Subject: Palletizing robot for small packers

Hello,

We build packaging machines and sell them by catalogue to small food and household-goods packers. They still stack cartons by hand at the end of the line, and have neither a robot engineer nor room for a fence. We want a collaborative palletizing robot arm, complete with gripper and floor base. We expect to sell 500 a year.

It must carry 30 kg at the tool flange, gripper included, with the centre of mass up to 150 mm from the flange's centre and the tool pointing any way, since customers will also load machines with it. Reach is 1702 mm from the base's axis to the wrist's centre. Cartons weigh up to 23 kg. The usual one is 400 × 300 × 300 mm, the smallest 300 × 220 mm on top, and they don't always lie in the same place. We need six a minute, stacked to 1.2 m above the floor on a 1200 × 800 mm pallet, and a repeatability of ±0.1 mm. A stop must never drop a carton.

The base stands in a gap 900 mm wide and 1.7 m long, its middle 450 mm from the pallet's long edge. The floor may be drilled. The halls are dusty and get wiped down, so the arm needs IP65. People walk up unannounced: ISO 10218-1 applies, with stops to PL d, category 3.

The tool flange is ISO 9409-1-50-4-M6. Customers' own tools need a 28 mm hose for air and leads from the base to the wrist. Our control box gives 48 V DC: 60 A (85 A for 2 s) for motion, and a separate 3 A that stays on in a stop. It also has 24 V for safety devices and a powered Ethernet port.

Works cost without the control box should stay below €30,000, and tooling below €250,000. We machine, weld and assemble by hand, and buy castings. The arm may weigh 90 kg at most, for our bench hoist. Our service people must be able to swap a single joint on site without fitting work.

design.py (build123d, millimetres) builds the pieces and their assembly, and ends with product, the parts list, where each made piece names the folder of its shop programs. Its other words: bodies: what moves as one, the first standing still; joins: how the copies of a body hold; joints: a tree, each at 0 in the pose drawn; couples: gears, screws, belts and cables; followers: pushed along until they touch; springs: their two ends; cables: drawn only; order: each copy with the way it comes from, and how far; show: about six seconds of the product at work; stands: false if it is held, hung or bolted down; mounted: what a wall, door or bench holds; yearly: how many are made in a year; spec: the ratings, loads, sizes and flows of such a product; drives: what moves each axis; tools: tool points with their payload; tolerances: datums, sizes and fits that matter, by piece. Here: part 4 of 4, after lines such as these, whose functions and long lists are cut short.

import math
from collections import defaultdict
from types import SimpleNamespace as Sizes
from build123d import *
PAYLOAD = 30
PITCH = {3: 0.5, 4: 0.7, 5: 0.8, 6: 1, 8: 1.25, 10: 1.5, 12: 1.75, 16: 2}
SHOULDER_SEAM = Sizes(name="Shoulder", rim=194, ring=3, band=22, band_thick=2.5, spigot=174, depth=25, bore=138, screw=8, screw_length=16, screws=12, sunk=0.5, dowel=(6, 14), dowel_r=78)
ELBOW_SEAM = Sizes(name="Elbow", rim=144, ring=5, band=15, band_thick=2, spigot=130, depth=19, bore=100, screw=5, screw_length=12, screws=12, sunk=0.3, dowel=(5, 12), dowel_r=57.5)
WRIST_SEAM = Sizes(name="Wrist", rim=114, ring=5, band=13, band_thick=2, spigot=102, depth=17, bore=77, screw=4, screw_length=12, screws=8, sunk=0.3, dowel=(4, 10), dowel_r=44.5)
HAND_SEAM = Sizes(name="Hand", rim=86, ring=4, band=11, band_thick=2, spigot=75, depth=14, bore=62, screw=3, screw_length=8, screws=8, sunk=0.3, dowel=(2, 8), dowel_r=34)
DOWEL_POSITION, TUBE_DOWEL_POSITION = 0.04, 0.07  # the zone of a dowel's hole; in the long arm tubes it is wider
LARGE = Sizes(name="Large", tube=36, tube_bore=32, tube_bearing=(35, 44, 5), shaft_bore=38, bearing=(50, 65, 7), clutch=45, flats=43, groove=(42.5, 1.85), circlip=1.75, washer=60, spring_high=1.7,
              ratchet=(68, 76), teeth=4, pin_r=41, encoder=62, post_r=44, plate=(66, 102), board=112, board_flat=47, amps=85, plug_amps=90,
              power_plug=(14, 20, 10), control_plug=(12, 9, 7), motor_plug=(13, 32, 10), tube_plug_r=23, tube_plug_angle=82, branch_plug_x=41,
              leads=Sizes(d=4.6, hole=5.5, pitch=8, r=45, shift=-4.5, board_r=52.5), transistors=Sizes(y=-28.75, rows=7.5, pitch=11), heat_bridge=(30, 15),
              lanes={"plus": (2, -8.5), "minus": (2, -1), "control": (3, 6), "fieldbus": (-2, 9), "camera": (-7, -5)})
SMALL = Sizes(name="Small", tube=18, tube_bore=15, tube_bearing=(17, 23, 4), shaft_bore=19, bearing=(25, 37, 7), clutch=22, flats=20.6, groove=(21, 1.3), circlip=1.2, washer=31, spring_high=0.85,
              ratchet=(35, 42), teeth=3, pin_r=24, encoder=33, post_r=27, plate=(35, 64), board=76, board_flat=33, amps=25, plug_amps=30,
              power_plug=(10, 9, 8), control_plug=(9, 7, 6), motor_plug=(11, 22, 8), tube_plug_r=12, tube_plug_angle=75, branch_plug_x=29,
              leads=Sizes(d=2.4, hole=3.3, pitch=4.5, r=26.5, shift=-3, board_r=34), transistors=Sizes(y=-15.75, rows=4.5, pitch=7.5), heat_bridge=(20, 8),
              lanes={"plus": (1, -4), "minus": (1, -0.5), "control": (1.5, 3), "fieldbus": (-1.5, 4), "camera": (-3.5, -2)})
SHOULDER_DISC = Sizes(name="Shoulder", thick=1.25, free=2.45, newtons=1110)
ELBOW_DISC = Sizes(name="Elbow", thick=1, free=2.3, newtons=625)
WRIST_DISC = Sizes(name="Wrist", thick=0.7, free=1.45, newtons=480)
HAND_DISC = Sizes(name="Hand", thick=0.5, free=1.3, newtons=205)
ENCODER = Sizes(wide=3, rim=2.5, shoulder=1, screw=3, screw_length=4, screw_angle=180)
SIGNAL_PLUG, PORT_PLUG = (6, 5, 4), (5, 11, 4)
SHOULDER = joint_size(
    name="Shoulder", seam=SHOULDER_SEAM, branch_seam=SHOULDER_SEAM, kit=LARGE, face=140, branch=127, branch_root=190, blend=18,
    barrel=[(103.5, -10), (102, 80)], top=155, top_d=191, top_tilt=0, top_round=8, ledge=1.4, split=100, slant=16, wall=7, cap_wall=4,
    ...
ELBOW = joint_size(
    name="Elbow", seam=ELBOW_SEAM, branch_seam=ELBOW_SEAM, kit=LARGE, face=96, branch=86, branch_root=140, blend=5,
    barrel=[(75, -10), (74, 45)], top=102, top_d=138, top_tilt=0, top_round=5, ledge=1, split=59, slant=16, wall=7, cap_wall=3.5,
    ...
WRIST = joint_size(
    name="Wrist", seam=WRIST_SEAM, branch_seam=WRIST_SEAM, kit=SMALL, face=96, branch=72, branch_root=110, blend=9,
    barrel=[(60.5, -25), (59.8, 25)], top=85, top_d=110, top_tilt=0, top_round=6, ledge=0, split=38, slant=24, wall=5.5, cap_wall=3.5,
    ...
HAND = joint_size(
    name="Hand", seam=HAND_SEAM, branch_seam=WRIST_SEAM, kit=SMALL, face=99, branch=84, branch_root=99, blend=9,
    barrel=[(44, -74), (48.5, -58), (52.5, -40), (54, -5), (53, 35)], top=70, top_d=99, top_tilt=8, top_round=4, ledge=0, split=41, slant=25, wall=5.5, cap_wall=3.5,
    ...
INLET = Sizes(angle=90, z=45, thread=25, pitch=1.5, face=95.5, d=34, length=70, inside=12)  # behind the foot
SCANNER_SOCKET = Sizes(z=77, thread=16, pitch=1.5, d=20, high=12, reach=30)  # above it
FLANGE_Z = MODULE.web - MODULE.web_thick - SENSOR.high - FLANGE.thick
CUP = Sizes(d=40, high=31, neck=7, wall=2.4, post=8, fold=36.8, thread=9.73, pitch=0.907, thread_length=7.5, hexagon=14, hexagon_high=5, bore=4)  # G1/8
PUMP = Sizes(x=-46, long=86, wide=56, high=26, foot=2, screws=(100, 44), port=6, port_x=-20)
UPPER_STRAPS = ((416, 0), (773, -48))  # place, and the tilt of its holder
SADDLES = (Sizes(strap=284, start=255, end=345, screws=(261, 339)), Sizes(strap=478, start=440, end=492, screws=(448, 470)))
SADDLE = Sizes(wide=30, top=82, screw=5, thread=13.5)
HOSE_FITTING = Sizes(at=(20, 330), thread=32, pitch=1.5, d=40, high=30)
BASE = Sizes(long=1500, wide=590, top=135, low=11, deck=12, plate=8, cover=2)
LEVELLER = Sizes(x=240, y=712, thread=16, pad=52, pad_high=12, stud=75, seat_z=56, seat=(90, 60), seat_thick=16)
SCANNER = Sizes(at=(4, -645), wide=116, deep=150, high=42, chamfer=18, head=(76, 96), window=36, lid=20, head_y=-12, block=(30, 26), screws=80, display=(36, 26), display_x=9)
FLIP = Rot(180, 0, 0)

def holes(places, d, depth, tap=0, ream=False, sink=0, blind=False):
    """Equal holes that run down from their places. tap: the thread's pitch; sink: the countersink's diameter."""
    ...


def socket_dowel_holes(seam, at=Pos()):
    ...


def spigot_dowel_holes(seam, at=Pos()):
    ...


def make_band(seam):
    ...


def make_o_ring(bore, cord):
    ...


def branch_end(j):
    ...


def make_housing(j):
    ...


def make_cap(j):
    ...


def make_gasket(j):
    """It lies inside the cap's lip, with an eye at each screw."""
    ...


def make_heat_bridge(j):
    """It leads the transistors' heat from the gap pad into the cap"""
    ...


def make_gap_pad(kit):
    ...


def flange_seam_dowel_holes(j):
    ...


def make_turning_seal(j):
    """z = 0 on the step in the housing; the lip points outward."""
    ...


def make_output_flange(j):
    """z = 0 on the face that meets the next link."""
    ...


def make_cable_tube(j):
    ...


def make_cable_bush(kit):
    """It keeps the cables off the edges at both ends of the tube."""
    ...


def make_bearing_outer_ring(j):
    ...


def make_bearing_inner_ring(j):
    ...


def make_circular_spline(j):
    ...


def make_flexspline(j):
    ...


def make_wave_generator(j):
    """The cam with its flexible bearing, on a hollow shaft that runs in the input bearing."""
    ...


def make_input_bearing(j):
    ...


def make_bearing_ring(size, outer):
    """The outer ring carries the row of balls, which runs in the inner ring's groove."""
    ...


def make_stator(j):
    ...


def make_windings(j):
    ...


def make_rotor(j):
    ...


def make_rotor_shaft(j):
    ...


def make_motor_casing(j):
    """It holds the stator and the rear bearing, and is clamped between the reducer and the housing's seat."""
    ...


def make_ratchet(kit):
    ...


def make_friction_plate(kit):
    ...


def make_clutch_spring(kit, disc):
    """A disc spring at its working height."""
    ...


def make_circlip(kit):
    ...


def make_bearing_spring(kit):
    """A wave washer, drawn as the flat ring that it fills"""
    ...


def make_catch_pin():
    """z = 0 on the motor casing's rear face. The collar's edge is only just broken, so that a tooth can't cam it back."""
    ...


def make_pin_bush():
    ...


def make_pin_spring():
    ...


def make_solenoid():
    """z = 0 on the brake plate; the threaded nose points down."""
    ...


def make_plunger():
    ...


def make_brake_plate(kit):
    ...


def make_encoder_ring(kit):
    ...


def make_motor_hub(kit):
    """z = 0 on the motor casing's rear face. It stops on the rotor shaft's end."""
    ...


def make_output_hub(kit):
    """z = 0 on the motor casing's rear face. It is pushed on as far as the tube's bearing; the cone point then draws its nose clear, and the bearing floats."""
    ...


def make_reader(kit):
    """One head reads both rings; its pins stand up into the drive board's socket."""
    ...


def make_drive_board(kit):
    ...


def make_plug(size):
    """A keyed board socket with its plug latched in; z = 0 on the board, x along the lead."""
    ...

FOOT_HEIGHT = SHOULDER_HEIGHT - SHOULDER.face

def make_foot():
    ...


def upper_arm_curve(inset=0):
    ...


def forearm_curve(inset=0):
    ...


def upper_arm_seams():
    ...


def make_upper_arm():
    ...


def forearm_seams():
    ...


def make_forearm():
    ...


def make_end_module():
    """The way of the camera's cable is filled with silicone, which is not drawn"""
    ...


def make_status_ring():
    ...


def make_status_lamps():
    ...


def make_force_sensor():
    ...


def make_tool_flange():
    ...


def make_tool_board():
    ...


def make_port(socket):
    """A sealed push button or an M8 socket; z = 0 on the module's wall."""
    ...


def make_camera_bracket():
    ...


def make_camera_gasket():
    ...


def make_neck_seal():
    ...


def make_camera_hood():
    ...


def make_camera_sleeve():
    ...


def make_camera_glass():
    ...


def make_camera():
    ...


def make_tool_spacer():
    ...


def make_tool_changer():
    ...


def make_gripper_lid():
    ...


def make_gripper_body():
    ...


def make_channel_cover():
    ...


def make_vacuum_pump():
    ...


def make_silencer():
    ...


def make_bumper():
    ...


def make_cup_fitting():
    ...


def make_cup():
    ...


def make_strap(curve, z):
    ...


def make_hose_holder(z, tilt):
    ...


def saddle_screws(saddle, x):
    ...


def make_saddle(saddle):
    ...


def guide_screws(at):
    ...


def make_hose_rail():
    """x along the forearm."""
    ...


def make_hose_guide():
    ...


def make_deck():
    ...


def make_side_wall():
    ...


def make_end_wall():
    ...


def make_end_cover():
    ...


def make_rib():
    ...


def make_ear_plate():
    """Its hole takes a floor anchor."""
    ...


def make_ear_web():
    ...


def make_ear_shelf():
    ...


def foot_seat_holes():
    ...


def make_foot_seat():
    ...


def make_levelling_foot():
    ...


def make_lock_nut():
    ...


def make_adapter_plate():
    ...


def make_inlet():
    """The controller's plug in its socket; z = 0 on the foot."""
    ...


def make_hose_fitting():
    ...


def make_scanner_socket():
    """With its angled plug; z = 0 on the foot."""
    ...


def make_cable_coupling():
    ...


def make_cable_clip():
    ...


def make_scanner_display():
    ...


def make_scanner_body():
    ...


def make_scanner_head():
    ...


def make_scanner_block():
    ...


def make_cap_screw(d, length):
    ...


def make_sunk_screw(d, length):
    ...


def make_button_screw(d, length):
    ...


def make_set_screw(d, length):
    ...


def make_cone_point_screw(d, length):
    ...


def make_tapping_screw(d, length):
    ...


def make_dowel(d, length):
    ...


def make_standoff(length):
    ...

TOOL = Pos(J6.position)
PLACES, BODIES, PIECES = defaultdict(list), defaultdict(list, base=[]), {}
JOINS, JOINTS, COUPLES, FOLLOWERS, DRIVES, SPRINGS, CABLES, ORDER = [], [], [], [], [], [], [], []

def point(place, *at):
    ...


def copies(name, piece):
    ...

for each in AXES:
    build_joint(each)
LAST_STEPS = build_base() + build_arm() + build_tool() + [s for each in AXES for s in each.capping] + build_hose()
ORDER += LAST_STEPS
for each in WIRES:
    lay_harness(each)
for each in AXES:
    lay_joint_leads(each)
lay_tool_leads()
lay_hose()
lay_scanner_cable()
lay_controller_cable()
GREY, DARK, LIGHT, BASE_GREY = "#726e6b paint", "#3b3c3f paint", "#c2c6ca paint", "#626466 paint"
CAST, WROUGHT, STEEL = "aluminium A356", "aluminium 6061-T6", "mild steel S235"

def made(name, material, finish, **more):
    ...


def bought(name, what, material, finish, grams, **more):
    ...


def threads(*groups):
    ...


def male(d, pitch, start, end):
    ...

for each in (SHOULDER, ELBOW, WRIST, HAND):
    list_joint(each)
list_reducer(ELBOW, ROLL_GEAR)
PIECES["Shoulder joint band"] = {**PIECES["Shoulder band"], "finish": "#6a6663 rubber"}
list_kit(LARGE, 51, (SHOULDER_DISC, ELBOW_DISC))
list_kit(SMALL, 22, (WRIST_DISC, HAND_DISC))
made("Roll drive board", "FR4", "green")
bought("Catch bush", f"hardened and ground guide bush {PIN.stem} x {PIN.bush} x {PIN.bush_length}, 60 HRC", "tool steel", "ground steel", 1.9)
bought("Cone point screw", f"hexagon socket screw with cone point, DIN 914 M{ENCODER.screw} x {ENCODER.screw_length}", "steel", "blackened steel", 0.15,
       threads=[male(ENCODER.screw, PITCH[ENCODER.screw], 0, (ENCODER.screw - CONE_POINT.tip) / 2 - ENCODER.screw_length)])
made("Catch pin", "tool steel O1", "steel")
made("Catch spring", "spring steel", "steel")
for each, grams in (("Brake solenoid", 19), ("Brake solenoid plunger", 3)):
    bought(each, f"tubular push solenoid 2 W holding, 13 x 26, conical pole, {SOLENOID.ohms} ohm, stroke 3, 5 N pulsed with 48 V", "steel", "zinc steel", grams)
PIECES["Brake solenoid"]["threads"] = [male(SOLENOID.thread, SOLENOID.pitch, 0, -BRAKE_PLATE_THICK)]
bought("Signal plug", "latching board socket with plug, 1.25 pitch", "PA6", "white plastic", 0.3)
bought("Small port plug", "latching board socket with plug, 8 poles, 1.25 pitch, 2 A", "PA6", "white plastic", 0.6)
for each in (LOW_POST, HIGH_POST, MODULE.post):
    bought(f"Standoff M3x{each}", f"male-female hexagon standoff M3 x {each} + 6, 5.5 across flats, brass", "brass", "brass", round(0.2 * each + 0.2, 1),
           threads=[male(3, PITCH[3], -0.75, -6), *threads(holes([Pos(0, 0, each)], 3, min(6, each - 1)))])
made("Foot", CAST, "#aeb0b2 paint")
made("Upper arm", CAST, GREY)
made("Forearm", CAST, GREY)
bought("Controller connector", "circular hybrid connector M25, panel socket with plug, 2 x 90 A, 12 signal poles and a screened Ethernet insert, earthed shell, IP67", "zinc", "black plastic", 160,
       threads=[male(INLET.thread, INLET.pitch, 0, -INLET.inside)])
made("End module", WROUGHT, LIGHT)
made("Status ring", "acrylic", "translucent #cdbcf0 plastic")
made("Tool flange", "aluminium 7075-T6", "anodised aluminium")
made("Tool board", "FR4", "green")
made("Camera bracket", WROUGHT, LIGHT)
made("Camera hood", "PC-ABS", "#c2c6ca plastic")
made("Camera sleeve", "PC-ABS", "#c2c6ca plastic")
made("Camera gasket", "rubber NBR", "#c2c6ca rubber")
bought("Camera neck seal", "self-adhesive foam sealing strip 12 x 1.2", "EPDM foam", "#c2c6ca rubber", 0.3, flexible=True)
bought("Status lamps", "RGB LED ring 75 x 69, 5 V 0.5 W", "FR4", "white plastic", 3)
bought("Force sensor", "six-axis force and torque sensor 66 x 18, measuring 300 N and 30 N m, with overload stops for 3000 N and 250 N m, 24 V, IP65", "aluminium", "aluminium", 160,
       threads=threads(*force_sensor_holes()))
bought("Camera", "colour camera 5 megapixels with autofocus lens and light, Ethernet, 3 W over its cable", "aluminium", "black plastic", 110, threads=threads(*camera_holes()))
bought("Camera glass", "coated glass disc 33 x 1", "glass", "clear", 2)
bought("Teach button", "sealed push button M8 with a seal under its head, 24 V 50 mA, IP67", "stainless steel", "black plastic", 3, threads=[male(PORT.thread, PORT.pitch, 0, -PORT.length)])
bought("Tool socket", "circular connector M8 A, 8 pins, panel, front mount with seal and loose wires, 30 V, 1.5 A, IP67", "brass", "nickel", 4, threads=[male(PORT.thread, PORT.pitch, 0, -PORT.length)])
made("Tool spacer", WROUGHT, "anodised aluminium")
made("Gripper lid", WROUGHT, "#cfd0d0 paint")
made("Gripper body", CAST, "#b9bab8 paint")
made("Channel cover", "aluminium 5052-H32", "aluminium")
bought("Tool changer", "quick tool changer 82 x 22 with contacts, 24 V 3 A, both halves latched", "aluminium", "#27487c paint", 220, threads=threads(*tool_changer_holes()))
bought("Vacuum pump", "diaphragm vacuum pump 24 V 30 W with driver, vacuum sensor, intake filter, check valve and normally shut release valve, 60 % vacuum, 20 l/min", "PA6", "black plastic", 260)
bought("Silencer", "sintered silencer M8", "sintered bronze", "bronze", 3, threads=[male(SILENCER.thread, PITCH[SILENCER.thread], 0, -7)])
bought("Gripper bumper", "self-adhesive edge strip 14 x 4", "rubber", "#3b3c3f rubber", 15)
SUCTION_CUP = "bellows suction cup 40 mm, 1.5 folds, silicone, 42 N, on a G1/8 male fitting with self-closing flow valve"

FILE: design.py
bought("Suction cup fitting", SUCTION_CUP, "brass", "nickel", 12.3, threads=[male(CUP.thread, CUP.pitch, 0, CUP.thread_length)])
bought("Suction cup", SUCTION_CUP, "silicone rubber", "#ddd6c8 rubber", 6.62, flexible=True)

made("Hose rail", "aluminium 5052-H32", "aluminium")
for each in ("Lower", "Upper"):
    bought(f"{each} hose holder", f"{each.lower()} swivel hose holder for corrugated hose 28", "PA6", "black plastic", 22)
for each, saddle, grams in zip(("Rear", "Front"), SADDLES, (55, 45)):
    bought(f"{each} hose saddle", f"strap-on saddle, {saddle.end - saddle.start} long", "PA6", "black plastic", grams, threads=threads(holes(saddle_screws(saddle, SADDLE.top), SADDLE.screw, SADDLE.thread)))
for each, long in (("Lower", 500), ("Upper", 550), ("Rear", 480), ("Front", 400)):
    bought(f"{each} strap", f"rubber-faced hook-and-loop strap 16 x {long}", "rubber", "black rubber", 16, flexible=True)
bought("Hose guide", "hose guide block for corrugated hose 28", "PA6", "black plastic", 50, threads=threads(holes(guide_screws(0), 4, 10)))

for each in ("Deck", "Side wall", "End wall", "Rib", "Ear plate", "Ear web", "Ear shelf", "Foot seat"):
    made(each, STEEL, BASE_GREY)
PIECES["Foot seat"]["threads"] = threads(*foot_seat_holes())
made("End cover", "steel DC01", BASE_GREY)
made("Adapter plate", WROUGHT, "anodised aluminium")
bought("Levelling foot", "levelling foot, fixed steel base M16 x 75, base 52, 1000 kg", "steel", "zinc steel", 290,
       threads=[male(LEVELLER.thread, PITCH[LEVELLER.thread], LEVELLER.pad_high + 16, LEVELLER.pad_high + LEVELLER.stud)])
bought("Hose fitting", "conduit fitting M32 for corrugated hose 28", "PA6", "black plastic", 40, threads=[male(HOSE_FITTING.thread, HOSE_FITTING.pitch, 0, -BASE.deck)])
bought("Scanner socket", "panel socket M16 with angled plug, 8 poles, 24 V 2 A, IP67", "brass", "black plastic", 45, threads=[male(SCANNER_SOCKET.thread, SCANNER_SOCKET.pitch, 0, -INLET.inside)])
bought("Cable clip", "self-adhesive cable clip 28 x 28, for a cable of 7", "PA6", "white plastic", 4)
bought("Cable coupling", "M12 cable plug and socket, A-coded, 8 poles, 24 V 2 A, screwed together on an O-ring, sealed to IP67", "PA6", "black plastic", 50)
PIECES["Lock nut"] = {"bought": "ISO4035 M16"}

for each, finish, grams in (("Scanner body", "#e3cb2a paint", 850), ("Scanner head", "black plastic", 300), ("Scanner terminal block", "black plastic", 150), ("Scanner display", "#2a1418 plastic", 2)):
    bought(each, "safety laser scanner 24 V 5 W, 270 degrees, two safe outputs", "aluminium", finish, grams)
PIECES["Scanner body"]["threads"] = threads(holes([Pos(side * SCANNER.screws / 2, 0) * FLIP for side in (-1, 1)], 5, 10))


if __name__ == "__main__":
    assembly = Compound(children=[
        *copies("Shoulder housing", make_housing(SHOULDER)),  # Shoulder housing
        *copies("Shoulder cap", make_cap(SHOULDER)),  # Shoulder cap
        *copies("Shoulder cap gasket", make_gasket(SHOULDER)),  # Shoulder cap gasket
        *copies("Shoulder band", make_band(SHOULDER_SEAM)),  # Shoulder band
        *copies("Shoulder output flange", make_output_flange(SHOULDER)),  # Shoulder output flange
        *copies("Shoulder turning seal", make_turning_seal(SHOULDER)),  # Shoulder turning seal
        *copies("Shoulder cable tube", make_cable_tube(SHOULDER)),  # Shoulder cable tube
        *copies("Shoulder rotor shaft", make_rotor_shaft(SHOULDER)),  # Shoulder rotor shaft
        *copies("Shoulder motor casing", make_motor_casing(SHOULDER)),  # Shoulder motor casing
        *copies("Shoulder heat bridge", make_heat_bridge(SHOULDER)),  # Shoulder heat bridge
        *copies("Shoulder circular spline", make_circular_spline(SHOULDER)),  # Shoulder circular spline
        *copies("Shoulder flexspline", make_flexspline(SHOULDER)),  # Shoulder flexspline
        *copies("Shoulder wave generator", make_wave_generator(SHOULDER)),  # Shoulder wave generator
        *copies("Shoulder output bearing outer ring", make_bearing_outer_ring(SHOULDER)),  # Shoulder output bearing outer ring
        *copies("Shoulder output bearing inner ring", make_bearing_inner_ring(SHOULDER)),  # Shoulder output bearing inner ring
        *copies("Shoulder input bearing", make_input_bearing(SHOULDER)),  # Shoulder input bearing
        *copies("Shoulder clutch spring", make_clutch_spring(LARGE, SHOULDER_DISC)),  # Shoulder clutch spring
        *copies("Shoulder motor stator", make_stator(SHOULDER)),  # Shoulder motor stator
        *copies("Shoulder motor windings", make_windings(SHOULDER)),  # Shoulder motor windings
        *copies("Shoulder motor rotor", make_rotor(SHOULDER)),  # Shoulder motor rotor
        *copies("Elbow housing", make_housing(ELBOW)),  # Elbow housing
        *copies("Elbow cap", make_cap(ELBOW)),  # Elbow cap
        *copies("Elbow cap gasket", make_gasket(ELBOW)),  # Elbow cap gasket
        *copies("Elbow band", make_band(ELBOW_SEAM)),  # Elbow band
        *copies("Elbow output flange", make_output_flange(ELBOW)),  # Elbow output flange
        *copies("Elbow turning seal", make_turning_seal(ELBOW)),  # Elbow turning seal
        *copies("Elbow cable tube", make_cable_tube(ELBOW)),  # Elbow cable tube
        *copies("Elbow rotor shaft", make_rotor_shaft(ELBOW)),  # Elbow rotor shaft
        *copies("Elbow motor casing", make_motor_casing(ELBOW)),  # Elbow motor casing
        *copies("Elbow heat bridge", make_heat_bridge(ELBOW)),  # Elbow heat bridge
        *copies("Elbow circular spline", make_circular_spline(ELBOW)),  # Elbow circular spline
        *copies("Elbow flexspline", make_flexspline(ELBOW)),  # Elbow flexspline
        *copies("Elbow wave generator", make_wave_generator(ELBOW)),  # Elbow wave generator
        *copies("Elbow output bearing outer ring", make_bearing_outer_ring(ELBOW)),  # Elbow output bearing outer ring
        *copies("Elbow output bearing inner ring", make_bearing_inner_ring(ELBOW)),  # Elbow output bearing inner ring
        *copies("Elbow input bearing", make_input_bearing(ELBOW)),  # Elbow input bearing
        *copies("Elbow clutch spring", make_clutch_spring(LARGE, ELBOW_DISC)),  # Elbow clutch spring
        *copies("Elbow motor stator", make_stator(ELBOW)),  # Elbow motor stator
        *copies("Elbow motor windings", make_windings(ELBOW)),  # Elbow motor windings
        *copies("Elbow motor rotor", make_rotor(ELBOW)),  # Elbow motor rotor
        *copies("Wrist housing", make_housing(WRIST)),  # Wrist housing
        *copies("Wrist cap", make_cap(WRIST)),  # Wrist cap
        *copies("Wrist cap gasket", make_gasket(WRIST)),  # Wrist cap gasket
        *copies("Wrist band", make_band(WRIST_SEAM)),  # Wrist band
        *copies("Wrist output flange", make_output_flange(WRIST)),  # Wrist output flange
        *copies("Wrist turning seal", make_turning_seal(WRIST)),  # Wrist turning seal
        *copies("Wrist cable tube", make_cable_tube(WRIST)),  # Wrist cable tube
        *copies("Wrist rotor shaft", make_rotor_shaft(WRIST)),  # Wrist rotor shaft
        *copies("Wrist motor casing", make_motor_casing(WRIST)),  # Wrist motor casing
        *copies("Wrist heat bridge", make_heat_bridge(WRIST)),  # Wrist heat bridge
        *copies("Wrist circular spline", make_circular_spline(WRIST)),  # Wrist circular spline
        *copies("Wrist flexspline", make_flexspline(WRIST)),  # Wrist flexspline
        *copies("Wrist wave generator", make_wave_generator(WRIST)),  # Wrist wave generator
        *copies("Wrist output bearing outer ring", make_bearing_outer_ring(WRIST)),  # Wrist output bearing outer ring
        *copies("Wrist output bearing inner ring", make_bearing_inner_ring(WRIST)),  # Wrist output bearing inner ring
        *copies("Wrist input bearing", make_input_bearing(WRIST)),  # Wrist input bearing
        *copies("Wrist clutch spring", make_clutch_spring(SMALL, WRIST_DISC)),  # Wrist clutch spring
        *copies("Wrist motor stator", make_stator(WRIST)),  # Wrist motor stator
        *copies("Wrist motor windings", make_windings(WRIST)),  # Wrist motor windings
        *copies("Wrist motor rotor", make_rotor(WRIST)),  # Wrist motor rotor
        *copies("Hand housing", make_housing(HAND)),  # Hand housing
        *copies("Hand cap", make_cap(HAND)),  # Hand cap
        *copies("Hand cap gasket", make_gasket(HAND)),  # Hand cap gasket
        *copies("Hand band", make_band(HAND_SEAM)),  # Hand band
        *copies("Hand output flange", make_output_flange(HAND)),  # Hand output flange
        *copies("Hand turning seal", make_turning_seal(HAND)),  # Hand turning seal
        *copies("Hand cable tube", make_cable_tube(HAND)),  # Hand cable tube
        *copies("Hand rotor shaft", make_rotor_shaft(HAND)),  # Hand rotor shaft
        *copies("Hand motor casing", make_motor_casing(HAND)),  # Hand motor casing
        *copies("Hand heat bridge", make_heat_bridge(HAND)),  # Hand heat bridge
        *copies("Hand circular spline", make_circular_spline(HAND)),  # Hand circular spline
        *copies("Hand flexspline", make_flexspline(HAND)),  # Hand flexspline
        *copies("Hand wave generator", make_wave_generator(HAND)),  # Hand wave generator
        *copies("Hand output bearing outer ring", make_bearing_outer_ring(HAND)),  # Hand output bearing outer ring
        *copies("Hand output bearing inner ring", make_bearing_inner_ring(HAND)),  # Hand output bearing inner ring
        *copies("Hand input bearing", make_input_bearing(HAND)),  # Hand input bearing
        *copies("Hand clutch spring", make_clutch_spring(SMALL, HAND_DISC)),  # Hand clutch spring
        *copies("Hand motor stator", make_stator(HAND)),  # Hand motor stator
        *copies("Hand motor windings", make_windings(HAND)),  # Hand motor windings
        *copies("Hand motor rotor", make_rotor(HAND)),  # Hand motor rotor
        *copies("Roll circular spline", make_circular_spline(ELBOW)),  # Roll circular spline
        *copies("Roll flexspline", make_flexspline(ELBOW)),  # Roll flexspline
        *copies("Roll wave generator", make_wave_generator(ELBOW)),  # Roll wave generator
        *copies("Roll output bearing outer ring", make_bearing_outer_ring(ELBOW)),  # Roll output bearing outer ring
        *copies("Roll output bearing inner ring", make_bearing_inner_ring(ELBOW)),  # Roll output bearing inner ring
        *copies("Roll input bearing", make_input_bearing(ELBOW)),  # Roll input bearing
        *copies("Roll drive board", make_drive_board(LARGE)),  # Roll drive board
        *copies("Shoulder joint band", make_band(SHOULDER_SEAM)),  # Shoulder joint band
        *copies("Large ratchet", make_ratchet(LARGE)),  # Large ratchet
        *copies("Large friction plate", make_friction_plate(LARGE)),  # Large friction plate
        *copies("Large cable bush", make_cable_bush(LARGE)),  # Large cable bush
        *copies("Large brake plate", make_brake_plate(LARGE)),  # Large brake plate
        *copies("Large drive board", make_drive_board(LARGE)),  # Large drive board
        *copies("Large rotor bearing inner ring", make_bearing_ring(LARGE.bearing, outer=False)),  # Large rotor bearing inner ring
        *copies("Large rotor bearing outer ring", make_bearing_ring(LARGE.bearing, outer=True)),  # Large rotor bearing outer ring
        *copies("Large tube bearing inner ring", make_bearing_ring(LARGE.tube_bearing, outer=False)),  # Large tube bearing inner ring
        *copies("Large tube bearing outer ring", make_bearing_ring(LARGE.tube_bearing, outer=True)),  # Large tube bearing outer ring
        *copies("Large motor hub", make_motor_hub(LARGE)),  # Large motor hub
        *copies("Large output hub", make_output_hub(LARGE)),  # Large output hub
        *copies("Large bearing spring", make_bearing_spring(LARGE)),  # Large bearing spring
        *copies("Large gap pad", make_gap_pad(LARGE)),  # Large gap pad
        *copies("Large circlip", make_circlip(LARGE)),  # Large circlip
        *copies("Large motor encoder ring", make_encoder_ring(LARGE)),  # Large motor encoder ring
        *copies("Large output encoder ring", make_encoder_ring(LARGE)),  # Large output encoder ring
        *copies("Large encoder reader", make_reader(LARGE)),  # Large encoder reader
        *copies("Large power plug", make_plug(LARGE.power_plug)),  # Large power plug
        *copies("Large motor plug", make_plug(LARGE.motor_plug)),  # Large motor plug
        *copies("Large control plug", make_plug(LARGE.control_plug)),  # Large control plug
        *copies("Small ratchet", make_ratchet(SMALL)),  # Small ratchet
        *copies("Small friction plate", make_friction_plate(SMALL)),  # Small friction plate
        *copies("Small cable bush", make_cable_bush(SMALL)),  # Small cable bush
        *copies("Small brake plate", make_brake_plate(SMALL)),  # Small brake plate
        *copies("Small drive board", make_drive_board(SMALL)),  # Small drive board
        *copies("Small rotor bearing inner ring", make_bearing_ring(SMALL.bearing, outer=False)),  # Small rotor bearing inner ring
        *copies("Small rotor bearing outer ring", make_bearing_ring(SMALL.bearing, outer=True)),  # Small rotor bearing outer ring
        *copies("Small tube bearing inner ring", make_bearing_ring(SMALL.tube_bearing, outer=False)),  # Small tube bearing inner ring
        *copies("Small tube bearing outer ring", make_bearing_ring(SMALL.tube_bearing, outer=True)),  # Small tube bearing outer ring
        *copies("Small motor hub", make_motor_hub(SMALL)),  # Small motor hub
        *copies("Small output hub", make_output_hub(SMALL)),  # Small output hub
        *copies("Small bearing spring", make_bearing_spring(SMALL)),  # Small bearing spring
        *copies("Small gap pad", make_gap_pad(SMALL)),  # Small gap pad
        *copies("Small circlip", make_circlip(SMALL)),  # Small circlip
        *copies("Small motor encoder ring", make_encoder_ring(SMALL)),  # Small motor encoder ring
        *copies("Small output encoder ring", make_encoder_ring(SMALL)),  # Small output encoder ring
        *copies("Small encoder reader", make_reader(SMALL)),  # Small encoder reader
        *copies("Small power plug", make_plug(SMALL.power_plug)),  # Small power plug
        *copies("Small motor plug", make_plug(SMALL.motor_plug)),  # Small motor plug
        *copies("Small control plug", make_plug(SMALL.control_plug)),  # Small control plug
        *copies("Catch pin", make_catch_pin()),  # Catch pin
        *copies("Catch bush", make_pin_bush()),  # Catch bush
        *copies("Catch spring", make_pin_spring()),  # Catch spring
        *copies("Brake solenoid", make_solenoid()),  # Brake solenoid
        *copies("Brake solenoid plunger", make_plunger()),  # Brake solenoid plunger
        *copies("Signal plug", make_plug(SIGNAL_PLUG)),  # Signal plug
        *copies("Small port plug", make_plug(PORT_PLUG)),  # Small port plug
        *copies("Foot", make_foot()),  # Foot
        *copies("Upper arm", make_upper_arm()),  # Upper arm
        *copies("Forearm", make_forearm()),  # Forearm
        *copies("Controller connector", make_inlet()),  # Controller connector
        *copies("End module", make_end_module()),  # End module
        *copies("Status ring", make_status_ring()),  # Status ring
        *copies("Tool flange", make_tool_flange()),  # Tool flange
        *copies("Tool board", make_tool_board()),  # Tool board
        *copies("Camera bracket", make_camera_bracket()),  # Camera bracket
        *copies("Camera hood", make_camera_hood()),  # Camera hood
        *copies("Camera sleeve", make_camera_sleeve()),  # Camera sleeve
        *copies("Camera gasket", make_camera_gasket()),  # Camera gasket
        *copies("Camera neck seal", make_neck_seal()),  # Camera neck seal
        *copies("Status lamps", make_status_lamps()),  # Status lamps
        *copies("Force sensor", make_force_sensor()),  # Force sensor
        *copies("Camera", make_camera()),  # Camera
        *copies("Camera glass", make_camera_glass()),  # Camera glass
        *copies("Teach button", make_port(socket=False)),  # Teach button
        *copies("Tool socket", make_port(socket=True)),  # Tool socket
        *copies("Tool spacer", make_tool_spacer()),  # Tool spacer
        *copies("Gripper lid", make_gripper_lid()),  # Gripper lid
        *copies("Gripper body", make_gripper_body()),  # Gripper body
        *copies("Channel cover", make_channel_cover()),  # Channel cover
        *copies("Tool changer", make_tool_changer()),  # Tool changer
        *copies("Vacuum pump", make_vacuum_pump()),  # Vacuum pump
        *copies("Silencer", make_silencer()),  # Silencer
        *copies("Gripper bumper", make_bumper()),  # Gripper bumper
        *copies("Suction cup fitting", make_cup_fitting()),  # Suction cup fitting
        *copies("Suction cup", make_cup()),  # Suction cup
        *copies("Hose rail", make_hose_rail()),  # Hose rail
        *copies("Lower hose holder", make_hose_holder(*UPPER_STRAPS[0])),  # Lower hose holder
        *copies("Upper hose holder", make_hose_holder(*UPPER_STRAPS[1])),  # Upper hose holder
        *copies("Rear hose saddle", make_saddle(SADDLES[0])),  # Rear hose saddle
        *copies("Front hose saddle", make_saddle(SADDLES[1])),  # Front hose saddle
        *copies("Lower strap", make_strap(upper_arm_curve(), UPPER_STRAPS[0][0])),  # Lower strap
        *copies("Upper strap", make_strap(upper_arm_curve(), UPPER_STRAPS[1][0])),  # Upper strap
        *copies("Rear strap", make_strap(forearm_curve(), SADDLES[0].strap)),  # Rear strap
        *copies("Front strap", make_strap(forearm_curve(), SADDLES[1].strap)),  # Front strap
        *copies("Hose guide", make_hose_guide()),  # Hose guide
        *copies("Deck", make_deck()),  # Deck
        *copies("Side wall", make_side_wall()),  # Side wall
        *copies("End wall", make_end_wall()),  # End wall
        *copies("Rib", make_rib()),  # Rib
        *copies("Ear plate", make_ear_plate()),  # Ear plate
        *copies("Ear web", make_ear_web()),  # Ear web
        *copies("Ear shelf", make_ear_shelf()),  # Ear shelf
        *copies("Foot seat", make_foot_seat()),  # Foot seat
        *copies("End cover", make_end_cover()),  # End cover
        *copies("Adapter plate", make_adapter_plate()),  # Adapter plate
        *copies("Levelling foot", make_levelling_foot()),  # Levelling foot
        *copies("Hose fitting", make_hose_fitting()),  # Hose fitting
        *copies("Scanner socket", make_scanner_socket()),  # Scanner socket
        *copies("Cable coupling", make_cable_coupling()),  # Cable coupling
        *copies("Cable clip", make_cable_clip()),  # Cable clip
        *copies("Lock nut", make_lock_nut()),  # Lock nut
        *copies("Scanner body", make_scanner_body()),  # Scanner body
        *copies("Scanner head", make_scanner_head()),  # Scanner head
        *copies("Scanner terminal block", make_scanner_block()),  # Scanner terminal block
        *copies("Scanner display", make_scanner_display()),  # Scanner display
        *copies("Button screw M3x8", make_button_screw(3, 8)),  # Button screw M3x8
        *copies("Button screw M5x6", make_button_screw(5, 6)),  # Button screw M5x6
        *copies("Button screw M5x10", make_button_screw(5, 10)),  # Button screw M5x10
        *copies("Cap screw M3x6", make_cap_screw(3, 6)),  # Cap screw M3x6
        *copies("Cap screw M3x8", make_cap_screw(3, 8)),  # Cap screw M3x8
        *copies("Cap screw M3x10", make_cap_screw(3, 10)),  # Cap screw M3x10
        *copies("Cap screw M3x12", make_cap_screw(3, 12)),  # Cap screw M3x12
        *copies("Cap screw M3x40", make_cap_screw(3, 40)),  # Cap screw M3x40
        *copies("Cap screw M4x8", make_cap_screw(4, 8)),  # Cap screw M4x8
        *copies("Cap screw M4x10", make_cap_screw(4, 10)),  # Cap screw M4x10
        *copies("Cap screw M4x14", make_cap_screw(4, 14)),  # Cap screw M4x14
        *copies("Cap screw M4x35", make_cap_screw(4, 35)),  # Cap screw M4x35
        *copies("Cap screw M5x12", make_cap_screw(5, 12)),  # Cap screw M5x12
        *copies("Cap screw M5x14", make_cap_screw(5, 14)),  # Cap screw M5x14
        *copies("Cap screw M5x16", make_cap_screw(5, 16)),  # Cap screw M5x16
        *copies("Cap screw M5x20", make_cap_screw(5, 20)),  # Cap screw M5x20
        *copies("Cap screw M5x55", make_cap_screw(5, 55)),  # Cap screw M5x55
        *copies("Cap screw M6x14", make_cap_screw(6, 14)),  # Cap screw M6x14
        *copies("Cap screw M6x16", make_cap_screw(6, 16)),  # Cap screw M6x16
        *copies("Cap screw M6x20", make_cap_screw(6, 20)),  # Cap screw M6x20
        *copies("Cap screw M6x70", make_cap_screw(6, 70)),  # Cap screw M6x70
        *copies("Cap screw M8x16", make_cap_screw(8, 16)),  # Cap screw M8x16
        *copies("Cap screw M8x90", make_cap_screw(8, 90)),  # Cap screw M8x90
        *copies("Cap screw M10x25", make_cap_screw(10, 25)),  # Cap screw M10x25
        *copies("Cap screw M10x40", make_cap_screw(10, 40)),  # Cap screw M10x40
        *copies("Cap screw M12x25", make_cap_screw(12, 25)),  # Cap screw M12x25
        *copies("Countersunk screw M3x8", make_sunk_screw(3, 8)),  # Countersunk screw M3x8
        *copies("Countersunk screw M4x12", make_sunk_screw(4, 12)),  # Countersunk screw M4x12
        *copies("Countersunk screw M5x12", make_sunk_screw(5, 12)),  # Countersunk screw M5x12
        *copies("Countersunk screw M5x20", make_sunk_screw(5, 20)),  # Countersunk screw M5x20
        *copies("Countersunk screw M8x16", make_sunk_screw(8, 16)),  # Countersunk screw M8x16
        *copies("Set screw M3x4", make_set_screw(3, 4)),  # Set screw M3x4
        *copies("Cone point screw", make_cone_point_screw(ENCODER.screw, ENCODER.screw_length)),  # Cone point screw
        *copies("Dowel 2x8", make_dowel(2, 8)),  # Dowel 2x8
        *copies("Dowel 4x8", make_dowel(4, 8)),  # Dowel 4x8
        *copies("Dowel 4x10", make_dowel(4, 10)),  # Dowel 4x10
        *copies("Dowel 4x14", make_dowel(4, 14)),  # Dowel 4x14
        *copies("Dowel 5x10", make_dowel(5, 10)),  # Dowel 5x10
        *copies("Dowel 5x12", make_dowel(5, 12)),  # Dowel 5x12
        *copies("Dowel 6x12", make_dowel(6, 12)),  # Dowel 6x12
        *copies("Dowel 6x14", make_dowel(6, 14)),  # Dowel 6x14
        *copies("Dowel 8x16", make_dowel(8, 16)),  # Dowel 8x16
        *copies("Dowel 8x20", make_dowel(8, 20)),  # Dowel 8x20
        *copies("O-ring 64x2", make_o_ring(64, 2)),  # O-ring 64x2
        *copies("O-ring 75x1.5", make_o_ring(75, 1.5)),  # O-ring 75x1.5
        *copies("O-ring 102x1.5", make_o_ring(102, 1.5)),  # O-ring 102x1.5
        *copies("O-ring 130x1.5", make_o_ring(130, 1.5)),  # O-ring 130x1.5
        *copies("O-ring 174x1.5", make_o_ring(174, 1.5)),  # O-ring 174x1.5
        *copies("O-ring 180x2.5", make_o_ring(180, 2.5)),  # O-ring 180x2.5
        *copies("Standoff M3x6", make_standoff(6)),  # Standoff M3x6
        *copies("Standoff M3x10", make_standoff(10)),  # Standoff M3x10
        *copies("Standoff M3x20", make_standoff(20)),  # Standoff M3x20
        *copies("Tapping screw 3.5x13", make_tapping_screw(3.5, 13)),  # Tapping screw 3.5x13
    ])


def close_dowels(*groups, position=DOWEL_POSITION):
    """Limits for the seams' dowel holes, so that any joint fits any link."""
    return {"general": "ISO 2768-mK", "features": [{"at": point(place, 0, 0, -h.depth / 2), "d": h.d, "size": "H7", "position": position} for h in groups for place in h.places]}


def close_tube(seam, at, *groups):
    """An arm tube is measured from the shoulder and the register of its first seam."""
    return {**close_dowels(*groups, position=TUBE_DOWEL_POSITION), "datums": [point(at, seam.rim / 2 - 2, 0, 0), point(at, seam.spigot / 2, 0, seam.depth / 2)]}


TOLERANCES = {"Foot": close_dowels(spigot_dowel_holes(SHOULDER_SEAM, Pos(0, 0, FOOT_HEIGHT))),
              "Upper arm": close_tube(*upper_arm_seams()[0], *[socket_dowel_holes(*seam) for seam in upper_arm_seams()]),
              "Forearm": close_tube(*forearm_seams()[0], spigot_dowel_holes(*forearm_seams()[0]), socket_dowel_holes(*forearm_seams()[1])),
              "End module": close_dowels(spigot_dowel_holes(HAND_SEAM, Pos(0, 0, -HAND.face)))}
for each in (SHOULDER, ELBOW, WRIST, HAND):
    TOLERANCES[f"{each.name} housing"] = close_dowels(spigot_dowel_holes(each.branch_seam, branch_end(each)))
    TOLERANCES[f"{each.name} output flange"] = close_dowels(flange_seam_dowel_holes(each))

product = {
    "name": "Collaborative palletizing robot arm, 30 kg, 1702 mm",
    "yearly": 500,
    "pieces": PIECES,
    "bodies": BODIES,
    "joins": JOINS,
    "joints": JOINTS,
    "couples": COUPLES,
    "followers": FOLLOWERS,
    "springs": SPRINGS,
    "drives": DRIVES,
    "tools": [{"on": "Tool flange-1", "at": point(TOOL, 0, 0, FLANGE_Z), "payload_kg": PAYLOAD}],
    "cables": CABLES,
    "tolerances": TOLERANCES,
    "order": ORDER,
    "show": [
        {"move": {"J1 base": 150, "J2 shoulder": 0, "J3 elbow": 0, "J4 forearm roll": 0, "J5 wrist pitch": 0, "J6 tool": -60}, "seconds": 1.6},
        {"move": {"J2 shoulder": 18, "J3 elbow": 8, "J5 wrist pitch": 26}, "seconds": 0.8},
        {"move": {"J2 shoulder": -8, "J3 elbow": -12, "J4 forearm roll": 30, "J5 wrist pitch": -20}, "seconds": 0.8},
        {"move": {"J1 base": -35, "J4 forearm roll": 0, "J6 tool": 305}, "seconds": 1.9},
        {"move": {"J2 shoulder": 15, "J3 elbow": 25, "J5 wrist pitch": 40}, "seconds": 0.8},
        {"move": {"J1 base": 0, "J2 shoulder": 0, "J3 elbow": 0, "J5 wrist pitch": 0, "J6 tool": 0}, "seconds": 1.4},
    ],
    "stands": False,  # anchored to the floor through its four ears; the anchors belong to the site and aren't drawn
    "mounted": [f"Ear plate-{k + 1}" for k in range(4)],
    # The arm weighs 80.6 kg; floor base, plate, both scanners, gripper and hose are estimated at 156 kg.
    # IP65 holds for the arm, not for gripper and floor base; the 0.6 bar are below the air's pressure, not above it
    "spec": {"grams": 80600 + 156000, "volts": 48, "ip": 65, "mates": [["Tool flange-1", "PCD 50"]],
             "flows": [{"of": "air", "bar": 0.6, "bore": 2.5, "in": point(PLACES["Suction cup"][0], 0, 0, CUP.thread_length + 1),
                        "out": point(PLACES["Vacuum pump"][0], PUMP.port_x, 0, -1)}]},
}
